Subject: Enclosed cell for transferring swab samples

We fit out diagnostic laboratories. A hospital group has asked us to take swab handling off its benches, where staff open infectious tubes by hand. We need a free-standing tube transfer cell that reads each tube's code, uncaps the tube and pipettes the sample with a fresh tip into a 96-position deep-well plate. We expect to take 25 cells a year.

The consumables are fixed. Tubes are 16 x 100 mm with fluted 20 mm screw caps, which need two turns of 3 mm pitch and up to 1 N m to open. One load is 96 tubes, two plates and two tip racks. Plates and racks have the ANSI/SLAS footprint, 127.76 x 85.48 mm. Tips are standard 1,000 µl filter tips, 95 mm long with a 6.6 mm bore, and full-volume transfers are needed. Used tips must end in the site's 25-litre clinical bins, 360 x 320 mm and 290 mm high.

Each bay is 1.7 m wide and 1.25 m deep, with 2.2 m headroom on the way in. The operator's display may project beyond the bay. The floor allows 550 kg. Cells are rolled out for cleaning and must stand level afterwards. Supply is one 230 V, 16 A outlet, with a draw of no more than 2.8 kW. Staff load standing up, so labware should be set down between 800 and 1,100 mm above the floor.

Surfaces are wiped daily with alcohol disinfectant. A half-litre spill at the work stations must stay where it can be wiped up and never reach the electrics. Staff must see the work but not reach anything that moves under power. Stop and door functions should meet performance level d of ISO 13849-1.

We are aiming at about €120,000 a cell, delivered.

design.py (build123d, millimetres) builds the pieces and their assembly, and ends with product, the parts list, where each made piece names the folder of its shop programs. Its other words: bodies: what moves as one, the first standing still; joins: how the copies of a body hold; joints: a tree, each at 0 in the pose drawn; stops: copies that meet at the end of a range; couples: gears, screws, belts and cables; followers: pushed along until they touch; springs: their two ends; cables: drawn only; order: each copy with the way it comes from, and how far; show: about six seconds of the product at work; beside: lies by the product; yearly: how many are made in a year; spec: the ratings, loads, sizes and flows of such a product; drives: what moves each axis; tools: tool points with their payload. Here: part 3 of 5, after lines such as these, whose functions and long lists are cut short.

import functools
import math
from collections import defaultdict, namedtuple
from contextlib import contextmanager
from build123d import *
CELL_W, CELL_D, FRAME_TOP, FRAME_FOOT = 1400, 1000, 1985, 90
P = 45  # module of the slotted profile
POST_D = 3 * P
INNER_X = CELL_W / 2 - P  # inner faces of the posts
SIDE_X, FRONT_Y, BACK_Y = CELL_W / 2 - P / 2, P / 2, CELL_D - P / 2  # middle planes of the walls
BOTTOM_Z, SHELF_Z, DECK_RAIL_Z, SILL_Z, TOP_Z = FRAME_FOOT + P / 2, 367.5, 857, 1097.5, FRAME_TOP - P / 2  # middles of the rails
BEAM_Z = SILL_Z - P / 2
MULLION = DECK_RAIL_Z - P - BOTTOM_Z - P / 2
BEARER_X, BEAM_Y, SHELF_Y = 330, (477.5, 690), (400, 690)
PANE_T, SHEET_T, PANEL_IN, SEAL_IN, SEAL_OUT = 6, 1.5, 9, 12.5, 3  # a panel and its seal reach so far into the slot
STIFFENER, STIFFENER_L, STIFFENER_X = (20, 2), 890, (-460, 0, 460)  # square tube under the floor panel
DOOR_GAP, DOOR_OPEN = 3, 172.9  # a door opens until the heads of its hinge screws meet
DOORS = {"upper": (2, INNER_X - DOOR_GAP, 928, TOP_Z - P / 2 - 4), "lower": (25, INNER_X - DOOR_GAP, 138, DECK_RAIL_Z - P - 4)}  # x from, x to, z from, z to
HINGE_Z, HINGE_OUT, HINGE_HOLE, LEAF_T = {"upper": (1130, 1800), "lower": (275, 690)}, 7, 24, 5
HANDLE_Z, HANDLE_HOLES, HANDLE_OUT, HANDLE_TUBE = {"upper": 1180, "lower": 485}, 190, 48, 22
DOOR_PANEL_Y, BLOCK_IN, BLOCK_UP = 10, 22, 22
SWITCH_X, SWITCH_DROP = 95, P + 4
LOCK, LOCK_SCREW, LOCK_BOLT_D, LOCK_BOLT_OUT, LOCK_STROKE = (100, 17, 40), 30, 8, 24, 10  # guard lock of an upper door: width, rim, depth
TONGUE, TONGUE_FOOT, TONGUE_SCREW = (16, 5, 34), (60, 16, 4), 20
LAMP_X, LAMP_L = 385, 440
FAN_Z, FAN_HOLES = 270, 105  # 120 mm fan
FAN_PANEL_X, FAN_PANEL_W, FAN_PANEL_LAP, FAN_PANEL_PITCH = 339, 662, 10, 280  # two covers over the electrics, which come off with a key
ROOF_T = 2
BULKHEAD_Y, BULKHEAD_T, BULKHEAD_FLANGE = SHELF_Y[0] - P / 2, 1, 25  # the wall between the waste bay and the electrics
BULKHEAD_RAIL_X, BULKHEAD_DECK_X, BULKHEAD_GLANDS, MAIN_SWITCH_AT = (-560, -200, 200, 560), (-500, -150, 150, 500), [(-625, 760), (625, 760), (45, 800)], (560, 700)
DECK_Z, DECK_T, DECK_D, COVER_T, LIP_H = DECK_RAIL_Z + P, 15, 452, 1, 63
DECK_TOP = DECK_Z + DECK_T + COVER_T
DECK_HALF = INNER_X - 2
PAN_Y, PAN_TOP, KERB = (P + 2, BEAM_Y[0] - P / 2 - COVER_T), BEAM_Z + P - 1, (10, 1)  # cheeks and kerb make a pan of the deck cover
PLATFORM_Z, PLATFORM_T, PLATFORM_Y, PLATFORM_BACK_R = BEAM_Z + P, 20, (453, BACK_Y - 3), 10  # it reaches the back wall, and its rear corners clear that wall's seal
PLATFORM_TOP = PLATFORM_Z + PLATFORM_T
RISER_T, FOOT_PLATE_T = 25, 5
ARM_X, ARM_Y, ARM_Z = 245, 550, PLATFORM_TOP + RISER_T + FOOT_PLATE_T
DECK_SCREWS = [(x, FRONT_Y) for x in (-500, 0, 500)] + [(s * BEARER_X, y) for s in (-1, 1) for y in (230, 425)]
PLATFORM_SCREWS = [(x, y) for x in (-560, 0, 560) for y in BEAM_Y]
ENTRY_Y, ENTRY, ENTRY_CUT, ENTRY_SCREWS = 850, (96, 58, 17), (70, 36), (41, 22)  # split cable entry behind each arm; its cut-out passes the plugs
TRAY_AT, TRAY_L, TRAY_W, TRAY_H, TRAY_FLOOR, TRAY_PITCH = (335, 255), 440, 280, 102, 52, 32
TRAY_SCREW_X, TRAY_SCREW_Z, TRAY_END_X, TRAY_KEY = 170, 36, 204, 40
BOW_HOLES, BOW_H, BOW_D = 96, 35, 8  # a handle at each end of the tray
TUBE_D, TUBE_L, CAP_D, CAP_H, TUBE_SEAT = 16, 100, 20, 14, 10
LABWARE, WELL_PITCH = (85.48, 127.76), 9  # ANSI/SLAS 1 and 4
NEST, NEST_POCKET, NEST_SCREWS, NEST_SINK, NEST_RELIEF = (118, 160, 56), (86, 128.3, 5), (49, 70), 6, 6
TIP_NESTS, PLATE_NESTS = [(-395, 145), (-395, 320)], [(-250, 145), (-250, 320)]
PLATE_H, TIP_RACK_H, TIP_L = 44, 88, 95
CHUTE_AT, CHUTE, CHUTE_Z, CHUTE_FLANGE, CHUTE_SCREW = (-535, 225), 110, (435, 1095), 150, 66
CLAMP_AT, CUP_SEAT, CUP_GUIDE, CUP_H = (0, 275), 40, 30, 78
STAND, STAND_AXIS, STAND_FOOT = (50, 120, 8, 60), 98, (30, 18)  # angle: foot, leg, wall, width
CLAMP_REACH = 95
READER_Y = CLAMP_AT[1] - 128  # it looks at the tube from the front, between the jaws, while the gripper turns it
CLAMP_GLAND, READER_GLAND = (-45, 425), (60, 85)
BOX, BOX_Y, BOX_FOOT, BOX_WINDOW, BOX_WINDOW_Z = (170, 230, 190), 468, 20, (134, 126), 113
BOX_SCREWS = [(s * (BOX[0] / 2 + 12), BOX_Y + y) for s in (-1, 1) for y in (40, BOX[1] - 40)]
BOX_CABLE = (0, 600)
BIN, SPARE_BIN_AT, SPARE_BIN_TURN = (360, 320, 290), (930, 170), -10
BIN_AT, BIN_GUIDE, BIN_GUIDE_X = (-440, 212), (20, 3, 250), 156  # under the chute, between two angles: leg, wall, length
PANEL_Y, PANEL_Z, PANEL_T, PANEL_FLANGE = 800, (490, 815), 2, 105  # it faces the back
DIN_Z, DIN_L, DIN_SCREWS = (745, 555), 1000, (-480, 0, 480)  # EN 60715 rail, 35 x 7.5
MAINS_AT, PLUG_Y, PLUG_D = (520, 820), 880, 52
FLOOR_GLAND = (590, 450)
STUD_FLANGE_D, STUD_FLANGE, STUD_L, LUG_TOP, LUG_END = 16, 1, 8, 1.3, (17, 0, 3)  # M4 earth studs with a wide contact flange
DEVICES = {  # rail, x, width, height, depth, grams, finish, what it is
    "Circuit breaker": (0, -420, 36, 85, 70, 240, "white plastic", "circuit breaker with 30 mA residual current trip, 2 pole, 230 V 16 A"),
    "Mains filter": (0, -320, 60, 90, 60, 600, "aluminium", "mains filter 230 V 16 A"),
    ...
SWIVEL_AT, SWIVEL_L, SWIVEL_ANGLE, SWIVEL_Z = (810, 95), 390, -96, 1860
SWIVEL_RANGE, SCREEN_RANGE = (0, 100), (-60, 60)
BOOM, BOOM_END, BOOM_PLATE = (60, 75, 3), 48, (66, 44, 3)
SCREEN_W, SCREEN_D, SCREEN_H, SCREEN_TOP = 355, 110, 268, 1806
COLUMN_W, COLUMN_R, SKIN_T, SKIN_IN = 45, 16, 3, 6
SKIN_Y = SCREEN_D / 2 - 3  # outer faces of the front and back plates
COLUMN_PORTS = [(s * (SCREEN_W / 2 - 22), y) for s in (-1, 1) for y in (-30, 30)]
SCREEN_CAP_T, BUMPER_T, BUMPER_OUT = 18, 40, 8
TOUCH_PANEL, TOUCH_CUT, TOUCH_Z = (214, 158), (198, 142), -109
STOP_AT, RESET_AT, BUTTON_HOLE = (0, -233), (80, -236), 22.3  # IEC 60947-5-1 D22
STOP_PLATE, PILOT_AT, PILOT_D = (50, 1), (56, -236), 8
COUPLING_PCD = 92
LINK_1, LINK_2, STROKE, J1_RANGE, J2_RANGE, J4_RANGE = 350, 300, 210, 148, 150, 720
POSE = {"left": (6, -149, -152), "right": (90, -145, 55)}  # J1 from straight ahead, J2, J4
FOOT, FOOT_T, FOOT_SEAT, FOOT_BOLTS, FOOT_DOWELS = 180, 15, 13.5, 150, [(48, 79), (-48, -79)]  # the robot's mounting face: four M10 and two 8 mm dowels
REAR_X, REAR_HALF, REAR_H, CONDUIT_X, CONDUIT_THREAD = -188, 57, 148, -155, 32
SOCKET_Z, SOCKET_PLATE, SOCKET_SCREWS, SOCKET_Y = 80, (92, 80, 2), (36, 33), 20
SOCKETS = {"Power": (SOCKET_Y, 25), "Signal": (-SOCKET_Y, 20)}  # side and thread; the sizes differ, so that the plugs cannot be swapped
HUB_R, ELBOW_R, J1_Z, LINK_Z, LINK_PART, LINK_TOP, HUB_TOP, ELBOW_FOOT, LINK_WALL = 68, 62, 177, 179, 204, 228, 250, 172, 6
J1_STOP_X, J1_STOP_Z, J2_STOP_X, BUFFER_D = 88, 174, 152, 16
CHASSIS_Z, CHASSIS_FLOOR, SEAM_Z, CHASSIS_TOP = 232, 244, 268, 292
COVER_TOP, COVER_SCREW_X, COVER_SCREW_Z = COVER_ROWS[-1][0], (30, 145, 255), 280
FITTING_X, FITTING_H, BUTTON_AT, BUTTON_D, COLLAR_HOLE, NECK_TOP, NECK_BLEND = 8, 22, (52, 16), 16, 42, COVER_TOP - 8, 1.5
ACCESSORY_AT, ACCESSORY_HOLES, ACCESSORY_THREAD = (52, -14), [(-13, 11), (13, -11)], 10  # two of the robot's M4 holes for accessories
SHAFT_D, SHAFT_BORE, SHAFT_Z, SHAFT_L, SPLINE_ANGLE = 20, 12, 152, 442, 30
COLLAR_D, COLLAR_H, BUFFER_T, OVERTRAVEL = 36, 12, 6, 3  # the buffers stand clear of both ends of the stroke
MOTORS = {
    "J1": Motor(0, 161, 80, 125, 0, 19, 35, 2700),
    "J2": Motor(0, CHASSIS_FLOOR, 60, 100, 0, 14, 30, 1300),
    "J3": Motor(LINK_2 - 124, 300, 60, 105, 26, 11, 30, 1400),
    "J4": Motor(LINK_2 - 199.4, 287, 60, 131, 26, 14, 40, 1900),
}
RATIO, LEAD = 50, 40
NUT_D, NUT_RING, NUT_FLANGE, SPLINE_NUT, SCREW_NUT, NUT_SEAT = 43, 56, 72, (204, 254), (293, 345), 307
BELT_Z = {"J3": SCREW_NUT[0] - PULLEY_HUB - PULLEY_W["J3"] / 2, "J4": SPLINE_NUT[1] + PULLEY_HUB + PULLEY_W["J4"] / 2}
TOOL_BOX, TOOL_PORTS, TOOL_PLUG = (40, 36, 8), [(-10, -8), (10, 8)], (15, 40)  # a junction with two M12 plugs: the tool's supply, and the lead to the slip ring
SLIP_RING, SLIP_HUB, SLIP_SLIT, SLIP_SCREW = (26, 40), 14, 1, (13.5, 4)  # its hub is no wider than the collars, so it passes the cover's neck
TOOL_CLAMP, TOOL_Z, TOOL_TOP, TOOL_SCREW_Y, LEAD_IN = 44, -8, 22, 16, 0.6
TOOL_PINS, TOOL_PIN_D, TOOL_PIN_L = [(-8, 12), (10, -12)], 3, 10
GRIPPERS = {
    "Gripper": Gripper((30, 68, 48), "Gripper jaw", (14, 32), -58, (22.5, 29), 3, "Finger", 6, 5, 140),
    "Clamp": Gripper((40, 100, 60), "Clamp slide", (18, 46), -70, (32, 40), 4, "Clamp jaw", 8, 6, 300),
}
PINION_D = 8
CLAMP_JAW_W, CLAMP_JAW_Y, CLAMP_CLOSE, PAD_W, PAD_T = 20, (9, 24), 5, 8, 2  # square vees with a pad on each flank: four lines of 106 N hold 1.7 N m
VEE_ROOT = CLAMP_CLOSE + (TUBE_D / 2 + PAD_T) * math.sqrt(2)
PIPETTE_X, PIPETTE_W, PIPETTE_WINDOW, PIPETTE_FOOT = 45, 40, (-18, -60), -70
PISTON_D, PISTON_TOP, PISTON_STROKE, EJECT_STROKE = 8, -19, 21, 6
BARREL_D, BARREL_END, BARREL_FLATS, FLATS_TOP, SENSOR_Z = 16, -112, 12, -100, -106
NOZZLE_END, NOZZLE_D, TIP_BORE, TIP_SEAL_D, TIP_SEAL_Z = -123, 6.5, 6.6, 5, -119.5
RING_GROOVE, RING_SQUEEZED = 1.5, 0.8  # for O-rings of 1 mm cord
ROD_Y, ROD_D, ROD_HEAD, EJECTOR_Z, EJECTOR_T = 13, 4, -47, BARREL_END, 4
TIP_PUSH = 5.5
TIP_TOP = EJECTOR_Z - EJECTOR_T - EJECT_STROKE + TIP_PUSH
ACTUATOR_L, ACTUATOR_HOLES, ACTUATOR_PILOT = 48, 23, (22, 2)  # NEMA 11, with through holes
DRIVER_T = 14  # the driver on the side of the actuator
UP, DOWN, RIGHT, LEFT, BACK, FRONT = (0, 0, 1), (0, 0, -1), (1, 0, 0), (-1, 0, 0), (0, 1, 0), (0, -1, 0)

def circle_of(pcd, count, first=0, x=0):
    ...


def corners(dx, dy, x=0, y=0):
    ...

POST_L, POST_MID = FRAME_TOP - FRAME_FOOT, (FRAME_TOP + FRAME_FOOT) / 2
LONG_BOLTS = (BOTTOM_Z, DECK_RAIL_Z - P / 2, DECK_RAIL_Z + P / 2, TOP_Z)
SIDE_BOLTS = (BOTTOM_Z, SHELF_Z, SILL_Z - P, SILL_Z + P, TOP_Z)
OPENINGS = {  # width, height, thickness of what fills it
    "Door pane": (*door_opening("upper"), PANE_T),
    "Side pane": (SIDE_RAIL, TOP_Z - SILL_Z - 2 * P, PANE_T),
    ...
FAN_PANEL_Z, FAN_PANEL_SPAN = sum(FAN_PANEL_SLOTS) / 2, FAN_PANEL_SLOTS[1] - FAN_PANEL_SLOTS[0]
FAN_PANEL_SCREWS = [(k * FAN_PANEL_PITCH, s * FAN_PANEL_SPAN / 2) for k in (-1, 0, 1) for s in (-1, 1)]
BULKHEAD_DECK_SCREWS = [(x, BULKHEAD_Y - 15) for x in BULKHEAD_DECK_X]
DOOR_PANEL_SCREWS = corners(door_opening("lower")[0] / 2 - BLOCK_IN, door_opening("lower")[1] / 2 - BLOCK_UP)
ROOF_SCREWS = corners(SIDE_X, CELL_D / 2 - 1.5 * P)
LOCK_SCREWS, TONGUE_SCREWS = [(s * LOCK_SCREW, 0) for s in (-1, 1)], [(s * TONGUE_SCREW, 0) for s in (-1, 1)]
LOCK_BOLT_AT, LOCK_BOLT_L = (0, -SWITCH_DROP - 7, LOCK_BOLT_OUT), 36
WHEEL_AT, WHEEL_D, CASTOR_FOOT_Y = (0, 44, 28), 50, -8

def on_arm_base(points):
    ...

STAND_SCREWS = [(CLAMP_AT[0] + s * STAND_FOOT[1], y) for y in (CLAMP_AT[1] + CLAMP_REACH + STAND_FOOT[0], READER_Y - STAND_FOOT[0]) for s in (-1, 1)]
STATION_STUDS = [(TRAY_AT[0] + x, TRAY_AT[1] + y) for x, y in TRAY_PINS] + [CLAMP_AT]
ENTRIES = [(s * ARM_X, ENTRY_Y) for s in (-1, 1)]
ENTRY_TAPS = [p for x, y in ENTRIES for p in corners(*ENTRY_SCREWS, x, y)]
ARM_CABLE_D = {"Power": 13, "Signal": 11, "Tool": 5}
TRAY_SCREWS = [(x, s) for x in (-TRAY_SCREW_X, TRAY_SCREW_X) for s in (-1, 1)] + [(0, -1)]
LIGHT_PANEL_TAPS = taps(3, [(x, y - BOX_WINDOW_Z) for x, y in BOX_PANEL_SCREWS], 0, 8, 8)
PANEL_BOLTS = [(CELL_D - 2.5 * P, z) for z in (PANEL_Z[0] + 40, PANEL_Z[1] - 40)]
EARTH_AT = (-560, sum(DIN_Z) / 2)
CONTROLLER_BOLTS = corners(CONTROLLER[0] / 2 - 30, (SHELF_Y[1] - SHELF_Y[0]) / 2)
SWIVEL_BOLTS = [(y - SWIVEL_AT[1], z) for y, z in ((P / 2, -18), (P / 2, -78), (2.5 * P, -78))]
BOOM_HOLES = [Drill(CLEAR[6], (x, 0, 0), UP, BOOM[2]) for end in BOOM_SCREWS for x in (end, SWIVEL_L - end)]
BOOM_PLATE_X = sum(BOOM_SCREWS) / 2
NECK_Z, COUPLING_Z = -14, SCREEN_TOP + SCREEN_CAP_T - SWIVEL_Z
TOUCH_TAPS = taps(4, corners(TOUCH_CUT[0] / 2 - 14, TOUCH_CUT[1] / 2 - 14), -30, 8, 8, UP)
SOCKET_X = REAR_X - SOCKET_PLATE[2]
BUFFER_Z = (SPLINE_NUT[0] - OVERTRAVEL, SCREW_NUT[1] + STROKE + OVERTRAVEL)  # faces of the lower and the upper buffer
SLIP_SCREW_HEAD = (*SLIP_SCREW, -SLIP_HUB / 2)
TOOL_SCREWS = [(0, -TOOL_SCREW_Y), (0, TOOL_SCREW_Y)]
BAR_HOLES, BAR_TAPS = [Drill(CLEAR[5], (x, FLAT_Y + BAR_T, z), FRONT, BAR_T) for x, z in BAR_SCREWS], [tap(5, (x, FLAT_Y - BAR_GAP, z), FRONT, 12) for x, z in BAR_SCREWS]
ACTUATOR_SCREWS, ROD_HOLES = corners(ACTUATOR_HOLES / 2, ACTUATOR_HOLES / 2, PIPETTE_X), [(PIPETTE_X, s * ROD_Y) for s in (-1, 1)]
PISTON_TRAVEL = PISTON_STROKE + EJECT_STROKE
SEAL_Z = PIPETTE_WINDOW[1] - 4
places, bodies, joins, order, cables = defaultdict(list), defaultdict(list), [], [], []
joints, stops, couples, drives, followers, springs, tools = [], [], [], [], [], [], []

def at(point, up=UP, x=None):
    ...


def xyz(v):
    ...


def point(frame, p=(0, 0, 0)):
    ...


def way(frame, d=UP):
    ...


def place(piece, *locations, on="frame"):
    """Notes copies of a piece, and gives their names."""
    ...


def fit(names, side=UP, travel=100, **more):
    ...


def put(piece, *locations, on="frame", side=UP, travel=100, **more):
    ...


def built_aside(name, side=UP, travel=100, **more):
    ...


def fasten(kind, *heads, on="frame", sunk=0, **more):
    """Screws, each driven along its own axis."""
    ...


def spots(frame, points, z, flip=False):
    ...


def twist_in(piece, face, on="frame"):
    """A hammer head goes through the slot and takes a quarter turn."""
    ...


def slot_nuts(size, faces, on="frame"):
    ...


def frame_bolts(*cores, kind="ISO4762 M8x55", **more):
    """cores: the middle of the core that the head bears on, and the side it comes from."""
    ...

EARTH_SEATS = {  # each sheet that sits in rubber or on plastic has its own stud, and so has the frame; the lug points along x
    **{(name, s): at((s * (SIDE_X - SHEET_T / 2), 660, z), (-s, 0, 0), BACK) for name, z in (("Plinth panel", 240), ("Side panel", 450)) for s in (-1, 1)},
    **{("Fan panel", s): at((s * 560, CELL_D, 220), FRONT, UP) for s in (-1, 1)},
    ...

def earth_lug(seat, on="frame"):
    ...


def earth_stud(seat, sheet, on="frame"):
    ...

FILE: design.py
def glaze(name, where, side, travel, on="frame", s=0):
    with built_aside(f"{name} {len(places[name]) + 1} in its seal", side, travel):
        (sheet,) = put(name, where, on=on)
        if name == "Floor panel":
            tubes = [where * at((x, 0, -(SHEET_T + STIFFENER[0]) / 2), BACK, RIGHT) for x in STIFFENER_X]
            joins.extend([tube, sheet, "weld"] for tube in put("Floor stiffener", *tubes, side=DOWN, travel=30))  # TIG, stitched
            guides = [at((BIN_AT[0] + k * BIN_GUIDE_X, BIN_AT[1], BOTTOM_Z + SHEET_T / 2), UP, (k, 0, 0)) for k in (-1, 1)]
            joins.extend([guide, sheet, "weld"] for guide in put("Bin guide", *guides, travel=30))  # TIG, all round
        if (name, s) in EARTH_SEATS:
            earth_stud(EARTH_SEATS[name, s], sheet)
        put(name + " seal", where, on=on, in_place="wound")  # a strip, cut to length and pushed over the edge all round, drawn as one ring


def gland(piece, size, face, wall, on="frame"):
    """A gland, socket or button with its lock nut behind a wall."""
    name = put(piece, face, on=on, side=way(face), travel=45)
    put(f"Lock nut M{size}", face * Pos(0, 0, -wall - 4), on=on, side=way(face, DOWN), travel=35)
    return name


def clinch(*seats):
    for seat, sheet in seats:
        joins.append([*put("Clinch nut", seat, side=way(seat), travel=10), sheet, "press"])


def hinge(name, on, moves, where, axis=UP, **more):
    joints.append({"name": name, "type": "hinge", "on": on, "moves": moves, "at": xyz(where), "axis": list(axis), **more})


def slide(name, on, moves, where, axis, span, ends, **more):
    joints.append({"name": name, "type": "slide", "on": on, "moves": moves, "at": xyz(where), "axis": list(axis), "range": list(span), **more})
    stops.extend({"joint": name, "at": end, "between": pair} for end, pair in zip(span, ends) if pair)


def side_frame(s):
    x = s * SIDE_X
    with built_aside(f"side frame {s}", (s, 0, 0), 100):
        put("Post", at((x, POST_D / 2, POST_MID), UP, BACK))
        for piece, z in (("Side rail", BOTTOM_Z), ("Shelf side rail", SHELF_Z), ("Sill", SILL_Z), ("Side rail", TOP_Z)):
            put(piece, at((x, CELL_D / 2, z), BACK, UP), side=BACK)
        frame_bolts(*[((x, 2.5 * P, z), FRONT) for z in SIDE_BOLTS])
        for name, foot in (("Plinth panel", BOTTOM_Z + P / 2), ("Side panel", SHELF_Z + P / 2), ("Side pane", SILL_Z + 1.5 * P)):
            glaze(name, at((x, CELL_D / 2, foot + OPENINGS[name][1] / 2), RIGHT, BACK), BACK, 800, s=s)
        put("Post", at((x, CELL_D - POST_D / 2, POST_MID), UP, FRONT), side=BACK)
        frame_bolts(*[((x, CELL_D - 2.5 * P, z), BACK) for z in SIDE_BOLTS])
        slot_nuts(6, [at((s * INNER_X, y, z), (-s, 0, 0), UP) for y, z in PANEL_BOLTS])


def cross_bolts(s):
    cores = [(y, z) for y in (FRONT_Y, BACK_Y) for z in LONG_BOLTS] + [(y, SHELF_Z) for y in SHELF_Y] + [(y, BEAM_Z + d) for y in BEAM_Y for d in (-P / 2, P / 2)]
    frame_bolts(*[((s * SIDE_X, y, z), (s, 0, 0)) for y, z in cores])


PANEL = Pos(0, PANEL_Y, 0) * Rot(0, 0, 180)


def device_frame(name):
    rail, x = DEVICES[name][:2]
    return PANEL * at((x, 0, DIN_Z[rail]), FRONT, RIGHT)


def electrics():
    with built_aside("electrical panel", RIGHT, 1400):
        (panel,) = put("Electrical panel", PANEL)
        clinch(*[(PANEL * at((x, PANEL_T, z), BACK), panel) for x, z in [(x, z) for x in DIN_SCREWS for z in DIN_Z] + [EARTH_AT]])
        for k, z in enumerate(DIN_Z):
            with built_aside(f"DIN rail {k + 1} with its devices", BACK):
                rail = put("DIN rail", PANEL * at((0, 0, z), FRONT, RIGHT))
                for name in (n for n in DEVICES if DEVICES[n][0] == k):
                    joins.append([*put(name, device_frame(name), side=LEFT, travel=1100), *rail, "clamp"])
        fasten("ISO7380 M4x8", *[PANEL * at((x, -1, z), FRONT) for x in DIN_SCREWS for z in DIN_Z])
        earth = PANEL * at((EARTH_AT[0], 0, EARTH_AT[1]), FRONT, RIGHT)
        put("Earth lock washer", earth, side=BACK, travel=20)
        put("Earth lug", earth, side=BACK, travel=20)
        fasten("ISO7380 M4x8", earth * Pos(0, 0, LUG_TOP))
    for s in (-1, 1):
        shelf = Pos(s * ARM_X, sum(SHELF_Y) / 2, SHELF_Z + P / 2)
        slot_nuts(6, spots(shelf, CONTROLLER_BOLTS, 0))
        put("Arm controller", shelf, side=RIGHT, travel=1300)
        fasten("ISO7380 M6x14", *spots(shelf, CONTROLLER_BOLTS, 3))
    joins.append([*twist_in("Earth terminal", EARTH_SEATS["Frame", 0]), "Long rail-2", "clamp"])
    earth_lug(EARTH_SEATS["Frame", 0])
    for x, y in (MAINS_AT, FLOOR_GLAND):
        gland("Cable gland M25", 25, at((x, y, BOTTOM_Z - SHEET_T / 2), DOWN), SHEET_T)


def bulkhead():
    back = at((0, BULKHEAD_Y, 0), FRONT, RIGHT)
    seats = [(x, SHELF_Z) for x in BULKHEAD_RAIL_X]
    slot_nuts(6, spots(back, seats, 0))
    with built_aside("bulkhead", RIGHT, 1400):
        earth_stud(EARTH_SEATS["Bulkhead", 0], *put("Bulkhead", Pos()))
        for face in spots(back, BULKHEAD_GLANDS, BULKHEAD_T):
            gland("Cable gland M25", 25, face, BULKHEAD_T)
        put("Main switch", back * Pos(*MAIN_SWITCH_AT), side=BACK, travel=30)
        put("Main switch handle", back * Pos(*MAIN_SWITCH_AT), side=FRONT, travel=30)
    fasten("ISO7380 M6x12", *spots(back, seats, BULKHEAD_T))


def fan_panel(s):
    face, fan = at((s * FAN_PANEL_X, CELL_D, FAN_PANEL_Z), BACK, LEFT), at((s * FAN_PANEL_X, CELL_D, FAN_Z), FRONT, RIGHT)
    slot_nuts(6, spots(face, FAN_PANEL_SCREWS, 0))
    with built_aside(f"fan panel {s}", BACK, 100):
        earth_stud(EARTH_SEATS["Fan panel", s], *put("Fan panel", face))
        put("Fan", fan, side=FRONT, travel=50)
        fasten("ISO7380 M4x10", *spots(fan, corners(FAN_HOLES / 2, FAN_HOLES / 2), -SHEET_T, True))
    fasten("ISO7380 M6x12", *spots(face, FAN_PANEL_SCREWS, SHEET_T))


def cabinet():
    side_frame(-1)
    put("Bottom rail", *[at((0, y, BOTTOM_Z), RIGHT, UP) for y in (FRONT_Y, BACK_Y)], side=RIGHT)
    put("Deck rail", *[at((0, y, DECK_RAIL_Z), RIGHT, DOWN) for y in (FRONT_Y, BACK_Y)], side=RIGHT)
    put("Top rail", *[at((0, y, TOP_Z), RIGHT, UP) for y in (FRONT_Y, BACK_Y)], side=RIGHT)
    put("Long rail", *[at((0, y, SHELF_Z), RIGHT, UP) for y in SHELF_Y], side=RIGHT)
    put("Platform beam", *[at((0, y, BEAM_Z), RIGHT, UP) for y in BEAM_Y], side=RIGHT)
    cross_bolts(-1)
    low = BOTTOM_Z + P / 2 + MULLION / 2
    glaze("Floor panel", Pos(0, CELL_D / 2, BOTTOM_Z), RIGHT, 1400)
    put("Mullion", *[Pos(0, y, low) for y in (FRONT_Y, BACK_Y)], side=RIGHT, travel=750)
    frame_bolts(*[((0, y, z), side) for y in (FRONT_Y, BACK_Y) for z, side in ((BOTTOM_Z, DOWN), (DECK_RAIL_Z - P / 2, UP))], sunk=P + 5)
    glaze("Back wall", at((0, BACK_Y, DECK_Z + OPENINGS["Back wall"][1] / 2), FRONT, RIGHT), RIGHT, 1400)
    bulkhead()
    put("Cross bearer", *[at((s * BEARER_X, CELL_D / 2, DECK_Z - P / 2), BACK, UP) for s in (-1, 1)], path=[[0, 0, 60], [0, -1000, 0]])
    frame_bolts(*[((s * BEARER_X, y, DECK_Z - P / 2), side) for s in (-1, 1) for y, side in ((FRONT_Y, FRONT), (BACK_Y, BACK))])
    electrics()
    side_frame(1)
    cross_bolts(1)
    fasten("ISO7380 M6x12", *[at((s * (INNER_X - PANEL_T), y, z), (-s, 0, 0)) for s in (-1, 1) for y, z in PANEL_BOLTS])
    fan_panel(-1)
    fan_panel(1)
    for x, y, turn in ((-SIDE_X, FRONT_Y, -20), (SIDE_X, FRONT_Y, 20), (-SIDE_X, BACK_Y, 180), (SIDE_X, BACK_Y, 180)):
        c = Pos(x, y, 0) * Rot(0, 0, turn)
        fit(place("Castor body", c) + place("Castor wheel", c * at(WHEEL_AT, RIGHT)) + place("Castor foot", c * Pos(0, CASTOR_FOOT_Y, 0)) + place("Castor thumbwheel", c * Pos(0, CASTOR_FOOT_Y, 0)), DOWN, 40)


def vee_pads(jaw, tip, on):
    out = (TUBE_D / 2 + PAD_T) / math.sqrt(2)
    for s in (-1, 1):
        seat = jaw * at((0, VEE_ROOT - out, s * out - CLAMP_REACH), (0, -1, -s), RIGHT)
        joins.append([*put("Jaw pad", seat, on=on, side=way(seat), travel=10), tip, "glue"])


def gripper(kind, name, frame, on, side):
    """A parallel gripper with its fingers."""
    g, jaws = GRIPPERS[kind], [frame, frame * Rot(0, 0, 180)]
    with built_aside(name, side, 60):
        (case,) = place(f"{kind} body", frame, on=on)
        pair = [place(g.jaw, jaw, on=f"{name} jaw {k + 1}")[0] for k, jaw in enumerate(jaws)]
        (rotor,) = place(f"{kind} rotor", frame, on=f"{name} rotor")
        fit([case, rotor, *pair])
        for k, jaw in enumerate(jaws):
            body = f"{name} jaw {k + 1}"
            with built_aside(f"{name} finger {k + 1}", way(jaw, DOWN), 40):
                (tip,) = put(g.finger, jaw * Pos(0, 0, g.jaw_z), on=body)
                if kind == "Clamp":
                    vee_pads(jaw, tip, body)
            fasten(f"ISO4762 M{g.screw}x{2 * g.foot}", *spots(jaw, [(0, y) for y in g.screws], g.jaw_z - g.foot, True), on=body)
            slide(name + " second jaw" * k, on, body, point(jaw, (0, g.jaw_y[0], -g.size[2])), way(jaw, FRONT), (0, g.stroke), [[pair[k], case]] * 2)
    hinge(f"{name} rotor", on, f"{name} rotor", point(frame, (0, 0, -g.size[2] / 2)), way(frame, DOWN))
    feed = math.radians(PINION_D / 2)  # mm a degree
    couples.append({"follows": f"{name} rotor", "drive": name, "ratio": 1 / feed, "between": [rotor, pair[0]], "unit": True})
    couples.append({"follows": f"{name} second jaw", "drive": f"{name} rotor", "ratio": feed, "between": [pair[1], rotor], "unit": True})
    drives.append({"joint": name, "by": [case, rotor], "rated": g.force, "peak": g.force, "speed": 50, "brake": True})  # it holds without power by its self-locking gearbox, not by a brake


TUBES = [(i, j) for i in (2, 3) for j in range(2, 6)]  # column and row in the tray
TUBE_LIFT = 40
TUBE_Z = DECK_TOP + TRAY_FLOOR - TUBE_D / 2 + math.sqrt(TUBE_D**2 - TUBE_SEAT**2) / 2
LABWARE_Z = DECK_TOP + NEST[2] - NEST_POCKET[2]


def tray_hole(i, j):
    return TRAY_AT[0] + (i - 5.5) * TRAY_PITCH, TRAY_AT[1] + (j - 3.5) * TRAY_PITCH


def well(nest, i, j):
    return nest[0] + (i - 3.5) * WELL_PITCH, nest[1] + (j - 5.5) * WELL_PITCH


CLAMP = at((CLAMP_AT[0], CLAMP_AT[1] + CLAMP_REACH, DECK_TOP + STAND_AXIS), BACK, UP)
READER = at((CLAMP_AT[0], READER_Y, DECK_TOP + STAND_AXIS), FRONT, UP)

def deck():
    top = Pos(0, 0, DECK_TOP)
    slot_nuts(8, [at((x, y, DECK_Z), UP, RIGHT if y == FRONT_Y else BACK) for x, y in DECK_SCREWS])
    put("Deck", Pos(0, 0, DECK_Z), path=[[0, 0, 20], [0, -600, 0]])
    fasten("ISO10642 M8x25", *spots(Pos(), DECK_SCREWS, DECK_Z + DECK_T - 0.14))
    fasten("ISO7380 M6x12", *spots(Pos(), BULKHEAD_DECK_SCREWS, DECK_Z - BULKHEAD_T, True), path=[[0, 0, -160], [0, -450, 0]])
    with built_aside("deck pan", path=[[0, 0, 20], [0, -600, 0]]):  # TIG-welded watertight
        (cover,) = put("Deck cover", Pos(0, 0, DECK_Z + DECK_T))
        joins.append([*put("Pan kerb", at((0, PAN_Y[0] + KERB[0] / 2, DECK_TOP + KERB[0] / 2), RIGHT, UP), travel=20), cover, "weld"])
        for s in (-1, 1):
            joins.append([*put("Pan cheek", at((s * (DECK_HALF - COVER_T / 2), 0, DECK_TOP), RIGHT, BACK), side=(s, 0, 0), travel=20), cover, "weld"])
    slot_nuts(8, spots(Pos(), PLATFORM_SCREWS, PLATFORM_Z))
    (platform,) = put("Platform", Pos(0, 0, PLATFORM_Z), path=[[0, 0, 5], [0, -P / 2, 0], [0, 0, 900]])
    fasten("ISO10642 M8x30", *spots(Pos(), PLATFORM_SCREWS, PLATFORM_TOP - 0.14))
    put("Cable entry", *spots(Pos(), ENTRIES, PLATFORM_TOP), travel=40)
    fasten("ISO4762 M5x25", *spots(Pos(), ENTRY_TAPS, PLATFORM_TOP + ENTRY[2]))
    put("Cable gland M16", *spots(top, [CLAMP_GLAND, READER_GLAND], 0), Pos(*BOX_CABLE, PLATFORM_TOP), travel=40)
    joins.extend([pin, platform, "press"] for pin in put("Base dowel", *spots(Pos(), on_arm_base(FOOT_DOWELS), PLATFORM_TOP - 10), travel=60))
    with built_aside("light box", UP, 900):
        (hood,) = put("Light box", Pos(0, BOX_Y, PLATFORM_TOP))
        for turn, side in ((0, RIGHT), (180, LEFT)):
            joins.append([*put("Light box side", Pos(0, BOX_Y + BOX[1] / 2, PLATFORM_TOP) * Rot(0, 0, turn), side=side, travel=20), hood, "weld"])  # TIG, stitched inside
        face = at((0, BOX_Y + SHEET_T, PLATFORM_TOP + BOX_WINDOW_Z), FRONT, RIGHT)
        put("Light panel", face, path=[[0, 20, 0], [0, 0, -220]])
        fasten("ISO7380 M3x6", *spots(face, [h.start[:2] for h in LIGHT_PANEL_TAPS], SHEET_T))
    fasten("ISO4762 M5x16", *spots(Pos(), BOX_SCREWS, PLATFORM_TOP + SHEET_T))
    with built_aside("tip chute", UP, 1550):
        (chute,) = put("Tip chute", top * Pos(*CHUTE_AT))
        for strip in (top * Pos(*CHUTE_AT) * Rot(0, 0, 90 * k) for k in range(4)):
            joins.append([*put("Chute flange", strip, side=way(strip, BACK), travel=30), chute, "weld"])  # TIG, all round
    fasten("ISO4762 M5x16", *spots(top, corners(CHUTE_SCREW, CHUTE_SCREW, *CHUTE_AT), 2))
    nests = put("Nest", *spots(top, TIP_NESTS + PLATE_NESTS, 0))
    fasten("ISO4762 M5x60", *[p for x, y in TIP_NESTS + PLATE_NESTS for p in spots(top, corners(*NEST_SCREWS, x, y), NEST[2] - NEST_SINK)])
    put("Tray pin", *spots(top, STATION_STUDS[:2], 0))
    (cup,) = put("Drip cup", top * Pos(*CLAMP_AT))
    for name, unit, behind in (("clamp", CLAMP, BACK), ("reader", READER, FRONT)):
        with built_aside(name + " on its stand", UP, 200):
            put("Stand", at(point(unit, (-STAND_AXIS, 0, 0)), UP, behind))
            if name == "clamp":
                gripper("Clamp", "tube clamp", unit, "frame", FRONT)
            else:
                put("Barcode reader", unit, side=BACK)
            fasten("ISO4762 M4x16", *spots(unit, TOOL_SCREWS, STAND[2]))
    fasten("ISO4762 M5x20", *spots(top, STAND_SCREWS, STAND[2]))
    tray = top * Pos(*TRAY_AT)
    with built_aside("tube tray", UP, 100):
        (floor,) = put("Tray floor", tray)
        clinch(*[(tray * at((x, s * (TRAY_W / 2 - 2 * SHEET_T), TRAY_SCREW_Z), (0, -s, 0)), floor) for x, s in TRAY_SCREWS])
        with built_aside("tray top with its handles", UP, 120):
            (hood,) = put("Tray top", tray)
            put("Tray handle", *spots(tray, [(s * TRAY_END_X, 0) for s in (-1, 1)], TRAY_H), travel=20)
            fasten("ISO7380 M4x8", *spots(tray, corners(TRAY_END_X, BOW_HOLES / 2), TRAY_H - SHEET_T, True))
        heads = [tray * at((x, s * TRAY_W / 2, TRAY_SCREW_Z), (0, s, 0)) for x, s in TRAY_SCREWS]
        fasten("ISO7380 M4x8", *heads[:-1])
        put("Tray knob", heads[-1], side=FRONT, travel=30)
    joins.append([hood, "Deck cover-1", "rests"])
    racks, plates = put("Tip rack", *spots(Pos(), TIP_NESTS, LABWARE_Z)), put("Deep-well plate", *spots(Pos(), PLATE_NESTS, LABWARE_Z))
    joins.extend([ware, nest, "rests"] for ware, nest in zip(racks + plates, nests))
    joins.extend([tip, racks[1], "rests"] for tip in put("Pipette tip", *spots(Pos(), [well(TIP_NESTS[1], i, 0) for i in range(8)], LABWARE_Z + TIP_RACK_H + 12), travel=120))
    for body, seats in (("next tube", [tray_hole(*TUBES[0])]), ("frame", [tray_hole(*p) for p in TUBES[1:]])):
        tubes = put("Sample tube", *spots(Pos(), seats, TUBE_Z), on=body, travel=120)
        put("Tube cap", *spots(Pos(), seats, TUBE_Z + TUBE_L), on=body, travel=30)
    joins.extend([tube, floor, "rests"] for tube in tubes)
    slide("next tube", "frame", "next tube", (*tray_hole(*TUBES[0]), TUBE_Z + TUBE_L / 2), UP, (0, TUBE_LIFT), [], comes_out=True)
    joins.append([*put("Opened tube", top * Pos(*CLAMP_AT, CUP_SEAT), travel=120), cup, "rests"])
    joins.append([*put("Waste bin", Pos(*BIN_AT, BOTTOM_Z + SHEET_T / 2), path=[[0, 0, 25], [0, -400, 0]]), "Floor panel-1", "rests"])


def arm_frames(side):
    j1, j2, j4 = POSE[side]
    base = at((ARM_X * (1 if side == "right" else -1), ARM_Y, ARM_Z), UP, FRONT)
    first = base * Rot(0, 0, j1)
    second = first * Pos(LINK_1, 0, 0) * Rot(0, 0, j2)
    quill = second * Pos(LINK_2, 0, 0) * Rot(0, 0, j4)
    return base, first, second, quill, quill * Pos(0, 0, SHAFT_Z)


RATINGS = {"J1": (51, 127, 440), "J2": (33, 73, 700), "J3": (180, 540, 2000), "J4": (5.5, 16, 2500)}  # N m or N, lasting and peak; degrees or mm a second
PULLEYS = {"J3": ("Motor pulley", "Nut pulley"), "J4": ("Wide motor pulley", "Wide nut pulley")}
OVER = Rot(180, 0, 0)


def robot(side):
    """A catalogue robot comes in one: built, wired, greased and calibrated. The cell's builder does not open it."""
    base, first, second, quill, tool = arm_frames(side)
    one, two, roll, lift, screw = (f"{side} {name}" for name in ("first link", "second link", "spline nut", "shaft", "screw nut"))
    j1, j2, j4 = POSE[side]
    unit = []

    def part(piece, where, on="frame"):
        unit.extend(place(piece, where, on=on))
        return unit[-1]

    def motor(joint, frame, on):
        m, rotor, (rated, peak, speed) = MOTORS[joint], f"{side} {joint} rotor", RATINGS[joint]
        face = frame * Pos(m.x, 0, m.face) * Rot(180 * (joint != "J1"), 0, 0)
        by = [part(f"{joint} motor stator", face, on), part(f"{joint} motor rotor", face, rotor)]
        for piece in ["encoder"] + ["brake"] * bool(m.brake):
            part(f"{joint} {piece}", face, on)
        hinge(rotor, on, rotor, point(face))  # J4's is the output of a planetary head; the rotor behind it turns five times as fast
        drives.append({"joint": f"{side} {joint}", "by": by, "rated": rated, "peak": peak, "speed": speed, "brake": bool(m.brake), **({"with": f"{side} J4"} if joint == "J3" else {})})
        return rotor

    def geared(joint, frame, on, seat, output, ratio):
        rotor = motor(joint, frame, on)
        part(f"{joint} reducer housing", seat, on)
        couples.append({"follows": rotor, "drive": f"{side} {joint}", "ratio": ratio, "between": [part(f"{joint} wave generator", seat, rotor), part(f"{joint} flexspline", output, one)], "unit": True})

    def belted(joint, kind, body, follows):
        rotor, z, (small, big) = motor(joint, second, two), BELT_Z[joint], PULLEYS[joint]
        pulleys = [part(small, second * Pos(MOTORS[joint].x, 0, z), rotor), part(big, quill * Pos(0, 0, z) * Rot(180 * (kind == "Screw"), 0, 0), body)]
        couples.append({"follows": rotor, "drive": follows, "between": pulleys, "belt": part(f"{joint} belt", second * Pos(0, 0, z), two)})
        part(f"{kind} nut bearing", second * Pos(LINK_2, 0, 0), two)
        return part(f"{kind} nut", quill, body)

    def collar(seat):
        part("Stop collar", seat, lift)
        return part("Collar buffer", seat, lift)

    part("Arm base", base)
    part("Conduit fitting", base * Pos(CONDUIT_X, 0, REAR_H + 1))
    sockets = {kind: part(f"{kind} socket", socket_face(base, kind)) for kind in SOCKETS}
    part("First link", first, one)
    part("J1 stop buffer", first * Pos(J1_STOP_X, 0, J1_STOP_Z) * OVER, one)
    part("Chassis", second, two)
    part("J2 stop buffer", second * Pos(J2_STOP_X, 0, CHASSIS_Z) * OVER, two)
    part("Arm cover", second, two)
    part("Conduit fitting", second * Pos(FITTING_X, 0, COVER_TOP), two)
    part("Brake release button", second * Pos(*BUTTON_AT, COVER_TOP), two)
    geared("J1", base, "frame", base * Pos(0, 0, J1_Z), first * Pos(0, 0, J1_Z), -RATIO)
    geared("J2", second, two, second * Pos(0, 0, CHASSIS_Z) * OVER, first * Pos(LINK_1, 0, CHASSIS_Z) * OVER, RATIO)
    spline, nut = belted("J4", "Spline", roll, f"{side} J4"), belted("J3", "Screw", screw, screw)
    shaft = part("Ball screw spline shaft", tool, lift)
    upper, lower = collar(quill * Pos(0, 0, BUFFER_Z[1])), collar(quill * Pos(0, 0, BUFFER_Z[0]) * OVER)
    fit(unit)
    hinge(f"{side} J1", "frame", one, point(base, (0, 0, J1_Z + 30)), range=[-J1_RANGE - j1, J1_RANGE - j1])
    hinge(f"{side} J2", one, two, point(second, (0, 0, CHASSIS_Z - 22)), range=[-J2_RANGE - j2, J2_RANGE - j2])
    hinge(f"{side} J4", two, roll, point(quill, (0, 0, CHASSIS_Z)), range=[-J4_RANGE - j4, J4_RANGE - j4])
    slide(f"{side} J3", roll, lift, point(quill, (0, 0, CHASSIS_Z)), UP, (-STROKE - OVERTRAVEL, OVERTRAVEL), [[upper, nut], [lower, spline]])
    hinge(screw, two, screw, point(quill, (0, 0, NUT_SEAT)))
    couples.append({"follows": screw, "drive": f"{side} J3", "ratio": -360 / LEAD, "between": [nut, shaft], "unit": True})
    tools.append({"on": shaft, "at": point(tool), "payload_kg": 6})
    return shaft, sockets


def socket_face(base, kind):
    return base * at((SOCKET_X, SOCKETS[kind][0], SOCKET_Z), LEFT, FRONT)


def slip_ring(side, tool, on, shaft):
    """Its rotor is clamped on the shaft; the small conduit from the tool junction keeps its case from turning."""
    name, top = f"{side} slip ring", tool * Pos(0, 0, SHAFT_L)
    rotor, _ = fit(place("Slip ring rotor", top, on=on) + place("Slip ring case", top, on=name), UP, 30)
    fasten("ISO4762 M3x12", top * at(SLIP_SCREW_HEAD, BACK), on=on)
    joins.append([rotor, shaft, "clamp"])
    hinge(name, on, name, point(top, (0, 0, SLIP_RING[1] / 2)))


def pipette(tool, on):
    axis = tool * Pos(PIPETTE_X, 0, 0)
    with built_aside("pipette", DOWN, 60):
        put("Pipette frame", tool, on=on)
        with built_aside("barrel with its seals", DOWN, 40):
            (barrel,) = put("Barrel", axis, on=on)
            put("Piston seal", axis * Pos(0, 0, SEAL_Z), on=on, in_place="threaded")  # both rings are bent or stretched into their grooves
            (ring,) = put("Nozzle seal", axis * Pos(0, 0, TIP_SEAL_Z), on=on, in_place="threaded")
        port = axis * at((BARREL_FLATS / 2, 0, SENSOR_Z), RIGHT)
        put("Sensor seal", port * Pos(0, 0, RING_SQUEEZED / 2), on=on, side=way(port), travel=20)
        put("Pressure sensor", port, on=on, side=way(port), travel=20)
        put("Piston", axis, on="piston", travel=80)
        coils = put("Ejector spring", *spots(tool, ROD_HOLES, PIPETTE_WINDOW[1]), on=on, side=way(axis, RIGHT), travel=40)
        rods = put("Ejector rod", *spots(tool, ROD_HOLES, 0), on="ejector", travel=120)
        (plate,) = put("Ejector plate", axis, on="ejector", side=DOWN, travel=30)
        (bar,) = put("Piston bar", axis, on="piston", side=way(axis, RIGHT), travel=40)
        case, rod, _ = fit(place("Actuator case", axis, on=on) + place("Actuator rod", axis, on="piston") + place("Actuator driver", axis, on=on), UP, 40)  # the piston is turned onto its stud
        fasten("ISO4762 M3x55", *spots(tool, ACTUATOR_SCREWS, TOOL_Z + ACTUATOR_L), on=on)
        (tip,) = put("Fitted tip", axis * Pos(0, 0, TIP_TOP), on="tip", side=DOWN, travel=30)
    slide("tip", on, "tip", point(axis, (0, 0, NOZZLE_END)), DOWN, (0, TIP_PUSH), [], comes_out=True, holds_by=[tip, ring])
    slide("piston", on, "piston", point(axis, (0, 0, TOOL_Z)), DOWN, (0, PISTON_TRAVEL), [[rod, case]] * 2, after={"tip": TIP_PUSH})
    slide("ejector", on, "ejector", point(axis, (0, 0, PIPETTE_FOOT)), DOWN, (0, EJECT_STROKE), [[plate, barrel], None], after={"tip": TIP_PUSH})
    followers.append({"joint": "ejector", "between": [rods[0], bar], "toward": -1})
    springs.extend({"copy": coil, "from": [on, point(tool, (*p, PIPETTE_WINDOW[1]))], "to": ["ejector", point(tool, (*p, ROD_HEAD))]} for coil, p in zip(coils, ROD_HOLES))
    drives.append({"joint": "piston", "by": [case, rod], "rated": 60, "peak": 60, "speed": 10})  # a stepper has no overload reserve


def arm(side):
    """The cell's own fittings and tool go on while the robot is on its transport stand. Their screws get liquid thread lock, but for the two in the robot's cover."""
    base, _, second, _, tool = arm_frames(side)
    link, lift, junction = f"{side} second link", f"{side} shaft", second * Pos(*ACCESSORY_AT, COVER_TOP)
    put("Riser", base * Pos(0, 0, -FOOT_PLATE_T - RISER_T), travel=60)
    with built_aside(f"{side} robot with its tool", path=[[0, 0, 60], [-20 * (side == "right"), -5, 0], [0, 0, 900]]):
        shaft, sockets = robot(side)
        put("Tool junction", junction, on=link, travel=30)
        fasten("ISO4762 M4x16", *spots(junction, ACCESSORY_HOLES, TOOL_BOX[2]), on=link)
        slip_ring(side, tool, lift, shaft)
        with built_aside(f"{side} tool", DOWN, 40):
            (clamp,) = put("Tool clamp", tool, on=lift)
            joins.extend([pin, clamp, "press"] for pin in put("Tool dowel", *spots(tool, TOOL_PINS, TOOL_Z - TOOL_PIN_L / 2), on=lift, side=DOWN, travel=20))
            if side == "left":
                pipette(tool, lift)
            else:
                gripper("Gripper", "gripper", tool * Pos(0, 0, TOOL_Z), lift, DOWN)
            fasten("ISO4762 M4x40", tool * Pos(*TOOL_SCREWS[0], TOOL_TOP), on=lift)
            fasten("ISO4762 M4x16", tool * Pos(*TOOL_SCREWS[1], 0), on=lift)
        put("Clamp bar", tool, on=lift, side=way(tool, BACK), travel=20)
        fasten("ISO4762 M5x20", *[tool * at(h.start, BACK) for h in BAR_HOLES], on=lift)
    for s in (-1, 1):  # J1 has no brake, so the first link swings aside by hand for the driver
        bolts = [(k * FOOT_BOLTS / 2, s * FOOT_BOLTS / 2) for k in (-1, 1)]
        fasten("ISO4762 M10x60", *spots(base, bolts, FOOT_SEAT), path=[[0, 0, 75], way(base, (0, 12 * s, 0)), [0, 0, 900]])
    for kind, socket in sockets.items():
        joins.append([*put(f"{kind} plug", socket_face(base, kind), side=BACK, travel=30), socket, "clamp"])


def door_switch(kind, s):
    """A guard lock on an upper door, a magnetic switch on a lower one."""
    seat = at((s * SWITCH_X, P, DOORS[kind][3] - P / 2 + SWITCH_DROP), BACK, LEFT)
    screws = LOCK_SCREWS if kind == "upper" else [(0, 0)]
    slot_nuts(6, spots(seat, screws, 0))
    if kind == "upper":
        name = f"{'right' if s > 0 else 'left'} door lock"
        unit = fit(place("Door lock", seat) + place("Door lock bolt", seat, on=name), BACK, 50)
        slide(name, "frame", name, point(seat, LOCK_BOLT_AT), UP, (0, LOCK_STROKE), [unit[::-1]] * 2)
        drives.append({"joint": name, "by": unit, "rated": 10, "peak": 15, "speed": 100})  # the solenoid
    else:
        unit = put("Door switch", seat, path=[[0, 30, 0], [0, 0, -100], [0, -200, 0]])
    fasten("ISO4762 M6x16", *spots(seat, screws, 5), sunk=25 * (kind == "upper"))
    return unit


def door(kind, s, unit):
    x0, x1, z0, z1 = DOORS[kind]
    name, title = f"{kind} {'right' if s > 0 else 'left'} door", kind.capitalize()
    middle, stiles, rails = (s * (x0 + x1) / 2, P / 2, (z0 + z1) / 2), (s * (x0 + P / 2), s * (x1 - P / 2)), (z0 + P / 2, z1 - P / 2)
    knuckles = [at((s * (INNER_X - DOOR_GAP / 2), 0, z), (0, 0, -s), (-s, 0, 0)) for z in HINGE_Z[kind]]
    slot_nuts(6, [k * at((-HINGE_HOLE, 0, 0), FRONT, UP) for k in knuckles])
    (switch, *bolt), actuator = unit, at((s * SWITCH_X, P, rails[1]), BACK, RIGHT)
    with built_aside(name, FRONT, 100, **{"aside": {b: [0, 0, LOCK_STROKE]} for b in bolt}):
        put(f"{title} door rail", at((middle[0], P / 2, rails[0]), RIGHT, UP), on=name)
        if kind == "upper":
            glaze("Door pane", at(middle, FRONT, RIGHT), UP, 60, name)
        (head,) = put(f"{title} door rail", at((middle[0], P / 2, rails[1]), RIGHT, DOWN), on=name)
        outward = [(-s, 0, 0), (s, 0, 0)]
        bars = [put(f"{title} door stile", at((x, P / 2, middle[2]), UP, -Vector(out)), on=name, side=out)[0] for x, out in zip(stiles, outward)]
        frame_bolts(*[((x, P / 2, z), out) for x, out in zip(stiles, outward) for z in rails], kind="ISO4762 M8x30", on=name)
        if kind == "lower":
            for x, out, bar in zip(stiles, outward, bars):
                for z in (rails[0] + P / 2 + BLOCK_UP, rails[1] - P / 2 - BLOCK_UP):
                    joins.append([*twist_in("Panel block", at((x - out[0] * P / 2, P / 2, z), -Vector(out), UP), name), bar, "clamp"])
            face = at((middle[0], DOOR_PANEL_Y, middle[2]), FRONT, RIGHT)
            with built_aside(name + " panel", FRONT, 40):
                earth_stud(EARTH_SEATS["Door panel", s], *put("Door panel", face, on=name), name)
            fasten("ISO7380 M6x14", *spots(face, DOOR_PANEL_SCREWS, SHEET_T), on=name)
            joins.append([*twist_in("Door magnet", actuator, name), head, "clamp"])
        else:
            slot_nuts(6, spots(actuator, TONGUE_SCREWS, 0), name)
            put("Lock tongue", actuator, on=name, side=BACK, travel=30)
            fasten("ISO7380 M6x14", *spots(actuator, TONGUE_SCREWS, TONGUE_FOOT[2]), on=name)
        feet = [at((stiles[0], 0, HANDLE_Z[kind] + k * HANDLE_HOLES / 2), FRONT, (0, 0, -k)) for k in (-1, 1)]
        slot_nuts(6, feet + [k * at((HINGE_HOLE, 0, 0), FRONT, UP) for k in knuckles], name)
        fit(place("Handle foot", *feet, on=name) + place("Handle tube", Pos(stiles[0], -HANDLE_OUT, HANDLE_Z[kind]), on=name), FRONT, 30)
        fasten("ISO4762 M6x16", *[f * Pos(0, 0, 5) for f in feet], on=name)
        for k in knuckles:
            fit(place("Hinge door leaf", k, on=name) + place("Hinge frame leaf", k), FRONT, 30)
        moving = fasten("ISO7380 M6x14", *[k * at((HINGE_HOLE, -LEAF_T, 0), FRONT) for k in knuckles], on=name)
    fixed = fasten("ISO7380 M6x14", *[k * at((-HINGE_HOLE, -LEAF_T, 0), FRONT) for k in knuckles])
    first = {name.removeprefix("upper ") + " lock": LOCK_STROKE, **({"screen arm": SWIVEL_RANGE[1], "screen": SCREEN_RANGE[0]} if s > 0 else {})}
    hinge(name, "frame", name, point(knuckles[0], (0, -HINGE_OUT, 0)), (0, 0, s), range=[0, DOOR_OPEN], **({"after": first} if bolt else {}))
    stops.extend([{"joint": name, "at": 0, "between": [head, switch]}, {"joint": name, "at": DOOR_OPEN, "between": [moving[0], fixed[0]]}])


def roof():
    for s in (-1, 1):
        lamp, ears = at((s * LAMP_X, P, TOP_Z), BACK, RIGHT), [(k * (LAMP_L / 2 - 10), 0) for k in (-1, 1)]
        slot_nuts(6, spots(lamp, ears, 0))
        put("Lamp", lamp, side=BACK, travel=40)
        fasten("ISO4762 M6x16", *spots(lamp, ears, 5))
    put("Cross bearer", at((0, CELL_D / 2, TOP_Z), BACK, UP))
    frame_bolts(((0, FRONT_Y, TOP_Z), FRONT), ((0, BACK_Y, TOP_Z), BACK))
    top = Pos(0, CELL_D / 2, FRAME_TOP)
    put("Roof", top)
    fasten("ISO7380 M8x16", *spots(top, ROOF_SCREWS, ROOF_T))


WALL_JOINT = Pos(*SWIVEL_AT, SWIVEL_Z)
KNUCKLE = WALL_JOINT * Rot(0, 0, SWIVEL_ANGLE)
ELBOW = KNUCKLE * Pos(SWIVEL_L, 0, 0)
COUPLING = ELBOW * Rot(0, 0, -SWIVEL_ANGLE)
HOUSING = COUPLING * Pos(0, 0, SCREEN_TOP - SWIVEL_Z)
SCREEN_FACE = HOUSING * at((0, -SKIN_Y, 0), FRONT, RIGHT)


def screen():
    boom, box = "screen arm", "screen"
    seats = [WALL_JOINT * at((CELL_W / 2 - SWIVEL_AT[0], y, z), RIGHT, UP) for y, z in SWIVEL_BOLTS]
    slot_nuts(8, seats)
    joint = fit(place("Wall joint", WALL_JOINT) + place("Wall knuckle", KNUCKLE, on=boom), RIGHT, 40)
    fasten("ISO4762 M8x20", *[seat * Pos(0, 0, 10) for seat in seats])
    put("Boom", KNUCKLE, on=boom, side=way(KNUCKLE, RIGHT), travel=70)
    elbow = fit(place("Boom elbow", ELBOW, on=boom) + place("Screen coupling", COUPLING, on=box), way(KNUCKLE, RIGHT), 70)
    put("Boom plate", *spots(KNUCKLE, [(BOOM_PLATE_X, 0), (SWIVEL_L - BOOM_PLATE_X, 0)], 0, True), on=boom, side=DOWN, travel=20)
    fasten("ISO7380 M6x14", *spots(KNUCKLE, [h.start[:2] for h in BOOM_HOLES], -BOOM_PLATE[2], True), on=boom)
    put("Screen cap", HOUSING, on=box, side=DOWN, travel=30)
    fasten("ISO4762 M5x25", *spots(HOUSING, circle_of(COUPLING_PCD, 4, 45), 0, True), on=box)
    with built_aside("screen housing", DOWN, 40):
        put("Screen bumper", HOUSING * Pos(0, 0, -SCREEN_H), on=box)
        put("Screen column", HOUSING, HOUSING * Rot(0, 0, 180), on=box)
        fasten("ISO4762 M5x25", *spots(HOUSING, COLUMN_PORTS, -SCREEN_H - 12, True), on=box)
        put("Screen back", HOUSING * at((0, SKIN_Y, 0), BACK, LEFT), on=box, travel=300)
        with built_aside("screen front", UP, 300):
            put("Screen front", SCREEN_FACE, on=box)
            panel = SCREEN_FACE * Pos(0, TOUCH_Z, 0)
            joins.append([*fit(place("Touch panel", panel, on=box) + place("Display", panel, on=box), FRONT, 50), "glue"])  # bonded by its maker
            put("Touch panel clamp", panel, on=box, side=BACK, travel=50)
            fasten("ISO7380 M4x8", *spots(panel, [h.start[:2] for h in TOUCH_TAPS], -32, True), on=box)
            put("Stop backing plate", SCREEN_FACE * Pos(*STOP_AT), on=box, side=FRONT, travel=20)
            gland("Emergency stop button", 22, SCREEN_FACE * Pos(*STOP_AT, STOP_PLATE[1]), SKIN_T + STOP_PLATE[1], box)
            gland("Pilot lamp", PILOT_D, SCREEN_FACE * Pos(*PILOT_AT), SKIN_T, box)
            gland("Reset button", 22, SCREEN_FACE * Pos(*RESET_AT), SKIN_T, box)
    fasten("ISO4762 M5x25", *spots(HOUSING, COLUMN_PORTS, SCREEN_CAP_T - 6), on=box)
    for name, on, where, span, pair in ((boom, "frame", WALL_JOINT, SWIVEL_RANGE, joint), (box, boom, ELBOW * Pos(0, 0, NECK_Z), SCREEN_RANGE, elbow)):
        hinge(name, on, name, point(where), range=list(span), holds_by=pair)
        stops.extend({"joint": name, "at": end, "between": pair} for end in span)


cabinet()
door_switches = {(kind, s): door_switch(kind, s) for kind in DOORS for s in (-1, 1)}
deck()
arm("left")
arm("right")
roof()
for door_key, its_switch in door_switches.items():
    door(*door_key, its_switch)
screen()
(SPARE_BIN,) = put("Waste bin", Pos(*SPARE_BIN_AT) * Rot(0, 0, SPARE_BIN_TURN), side=RIGHT)

put("Mains plug", at((MAINS_AT[0], PLUG_Y + 60, PLUG_D / 2), BACK), side=BACK, travel=200)  # its cord is 3 m long


def run(points, d, on="frame", frame=Pos()):
    """Points and headings along straights, with bends of four diameters."""
    p = [Vector(point(frame, q)) for q in points]
    ways = [(b - a).normalized() for a, b in zip(p, p[1:])]
    rows = [(p[0], ways[0])]
    for corner, u, v in zip(p[1:], ways, ways[1:]):
        setback = max(2, 4 * d * math.tan(math.radians(u.get_angle(v)) / 2))
        rows += [(corner - u * setback, u), (corner + v * setback, v)]
    rows.append((p[-1], ways[-1]))
    return [[on, xyz(q), xyz(u)] for k, (q, u) in enumerate(rows) if k == 0 or (q - rows[k - 1][0]).length > 1]


def cable(d, *runs, finish="black rubber"):
    cables.append({"d": d, "finish": finish, "through": [row for rows in runs for row in rows]})


def lead(d, points, on="frame", frame=Pos(), finish="black rubber"):
    cable(d, run(points, d, on, frame), finish=finish)


TRUNK_Y, TRUNK_Z, OVER_Z = 935, sum(DIN_Z) / 2, PANEL_Z[1] + 22  # the cables' way behind the devices, between the rails, and over the panel


def terminal(name, side, x=0):
    """A device's terminal above (1) or below (-1), and a point before it."""
    rail, middle, _, high, deep = DEVICES[name][:5]
    z = DIN_Z[rail] + side * high / 2
    return [point(PANEL, (middle + x, 24 - deep, level)) for level in (TRUNK_Z if side == 2 * rail - 1 else z + side * 30, z)]


def jumper(d, a, b, finish="black rubber"):
    (before, start), (after, end) = terminal(*a), terminal(*b)
    level = max(before[2], after[2], key=lambda z: z * a[1])
    lead(d, [start, (*before[:2], level), (*after[:2], level), end], finish=finish)


def to_device(d, points, *device, before=(), finish="black rubber"):
    """Ends a cable that has come to the trunk."""
    (x, y, z), end = terminal(*device)
    cable(d, before, run([*points, (x, TRUNK_Y, z), (x, y, z), end], d), finish=finish)


def over_panel(x, y=600):
    return [(x, y, OVER_Z), (x, TRUNK_Y, OVER_Z)]


def through_bulkhead(k, dx, dz, y):
    """From y in the waste bay through a gland to the trunk."""
    x, z = BULKHEAD_GLANDS[k]
    return [(x + dx, y, z + dz), (x + dx, BULKHEAD_Y + 60, z + dz), *over_panel(x + 4 * dx)]


def arm_cables(side):
    base, _, second, _, tool = arm_frames(side)
    link, shaft, s = f"{side} second link", f"{side} shaft", 1 if side == "right" else -1
    # The robot's own conduit, with the leads of J2, J3 and J4
    cable(28, run([(CONDUIT_X, 0, REAR_H + FITTING_H / 2), (CONDUIT_X, 0, 400)], 28, frame=base), run([(FITTING_X, 0, COVER_TOP + 30), (FITTING_X, 0, COVER_TOP + FITTING_H / 2)], 28, link, second))
    # The tool's supply is tied along that conduit to the tool junction; from there it goes through a small conduit to the slip ring, and on down the shaft
    junction, (inlet, onward), thick, plug = second * Pos(*ACCESSORY_AT, COVER_TOP), TOOL_PORTS, ARM_CABLE_D["Tool"], TOOL_PLUG[1]
    supply = run([(*inlet, plug), (*inlet, plug + 10)], thick, link, junction)
    down = [point(base, (CONDUIT_X - 18, 0, z)) for z in (400, 340)] + [(s * ARM_X, ENTRY_Y, ARM_Z + 90)]
    to_device(thick, down + over_panel(s * ARM_X, ENTRY_Y), "Terminal block", 1, 74 + 3 * s, before=supply)
    outlet = SHAFT_L + SLIP_RING[1] + 8
    cable(8, run([(*onward, plug), (*onward, 135)], 8, link, junction), run([(0, 0, outlet + 10), (0, 0, outlet)], 8, f"{side} slip ring", tool))
    driver, sensor = -14 - DRIVER_T, PIPETTE_X + BARREL_FLATS / 2 + 16
    rest = [(0, 0, TOOL_Z)] if side == "right" else [(0, 0, -40), (0, driver - 17, -40), (PIPETTE_X, driver - 17, -20), (PIPETTE_X, driver - 17, 20), (PIPETTE_X, driver, 20)]
    lead(4, [(0, 0, SHAFT_L), *rest], shaft, tool)
    if side == "left":
        y = driver + DRIVER_T / 2
        lead(3, [(sensor, 0, SENSOR_Z), (sensor + 13, 0, SENSOR_Z), (sensor + 13, y, -70), (sensor + 13, y, 10), (PIPETTE_X + 11, y, 10)], shaft, tool)
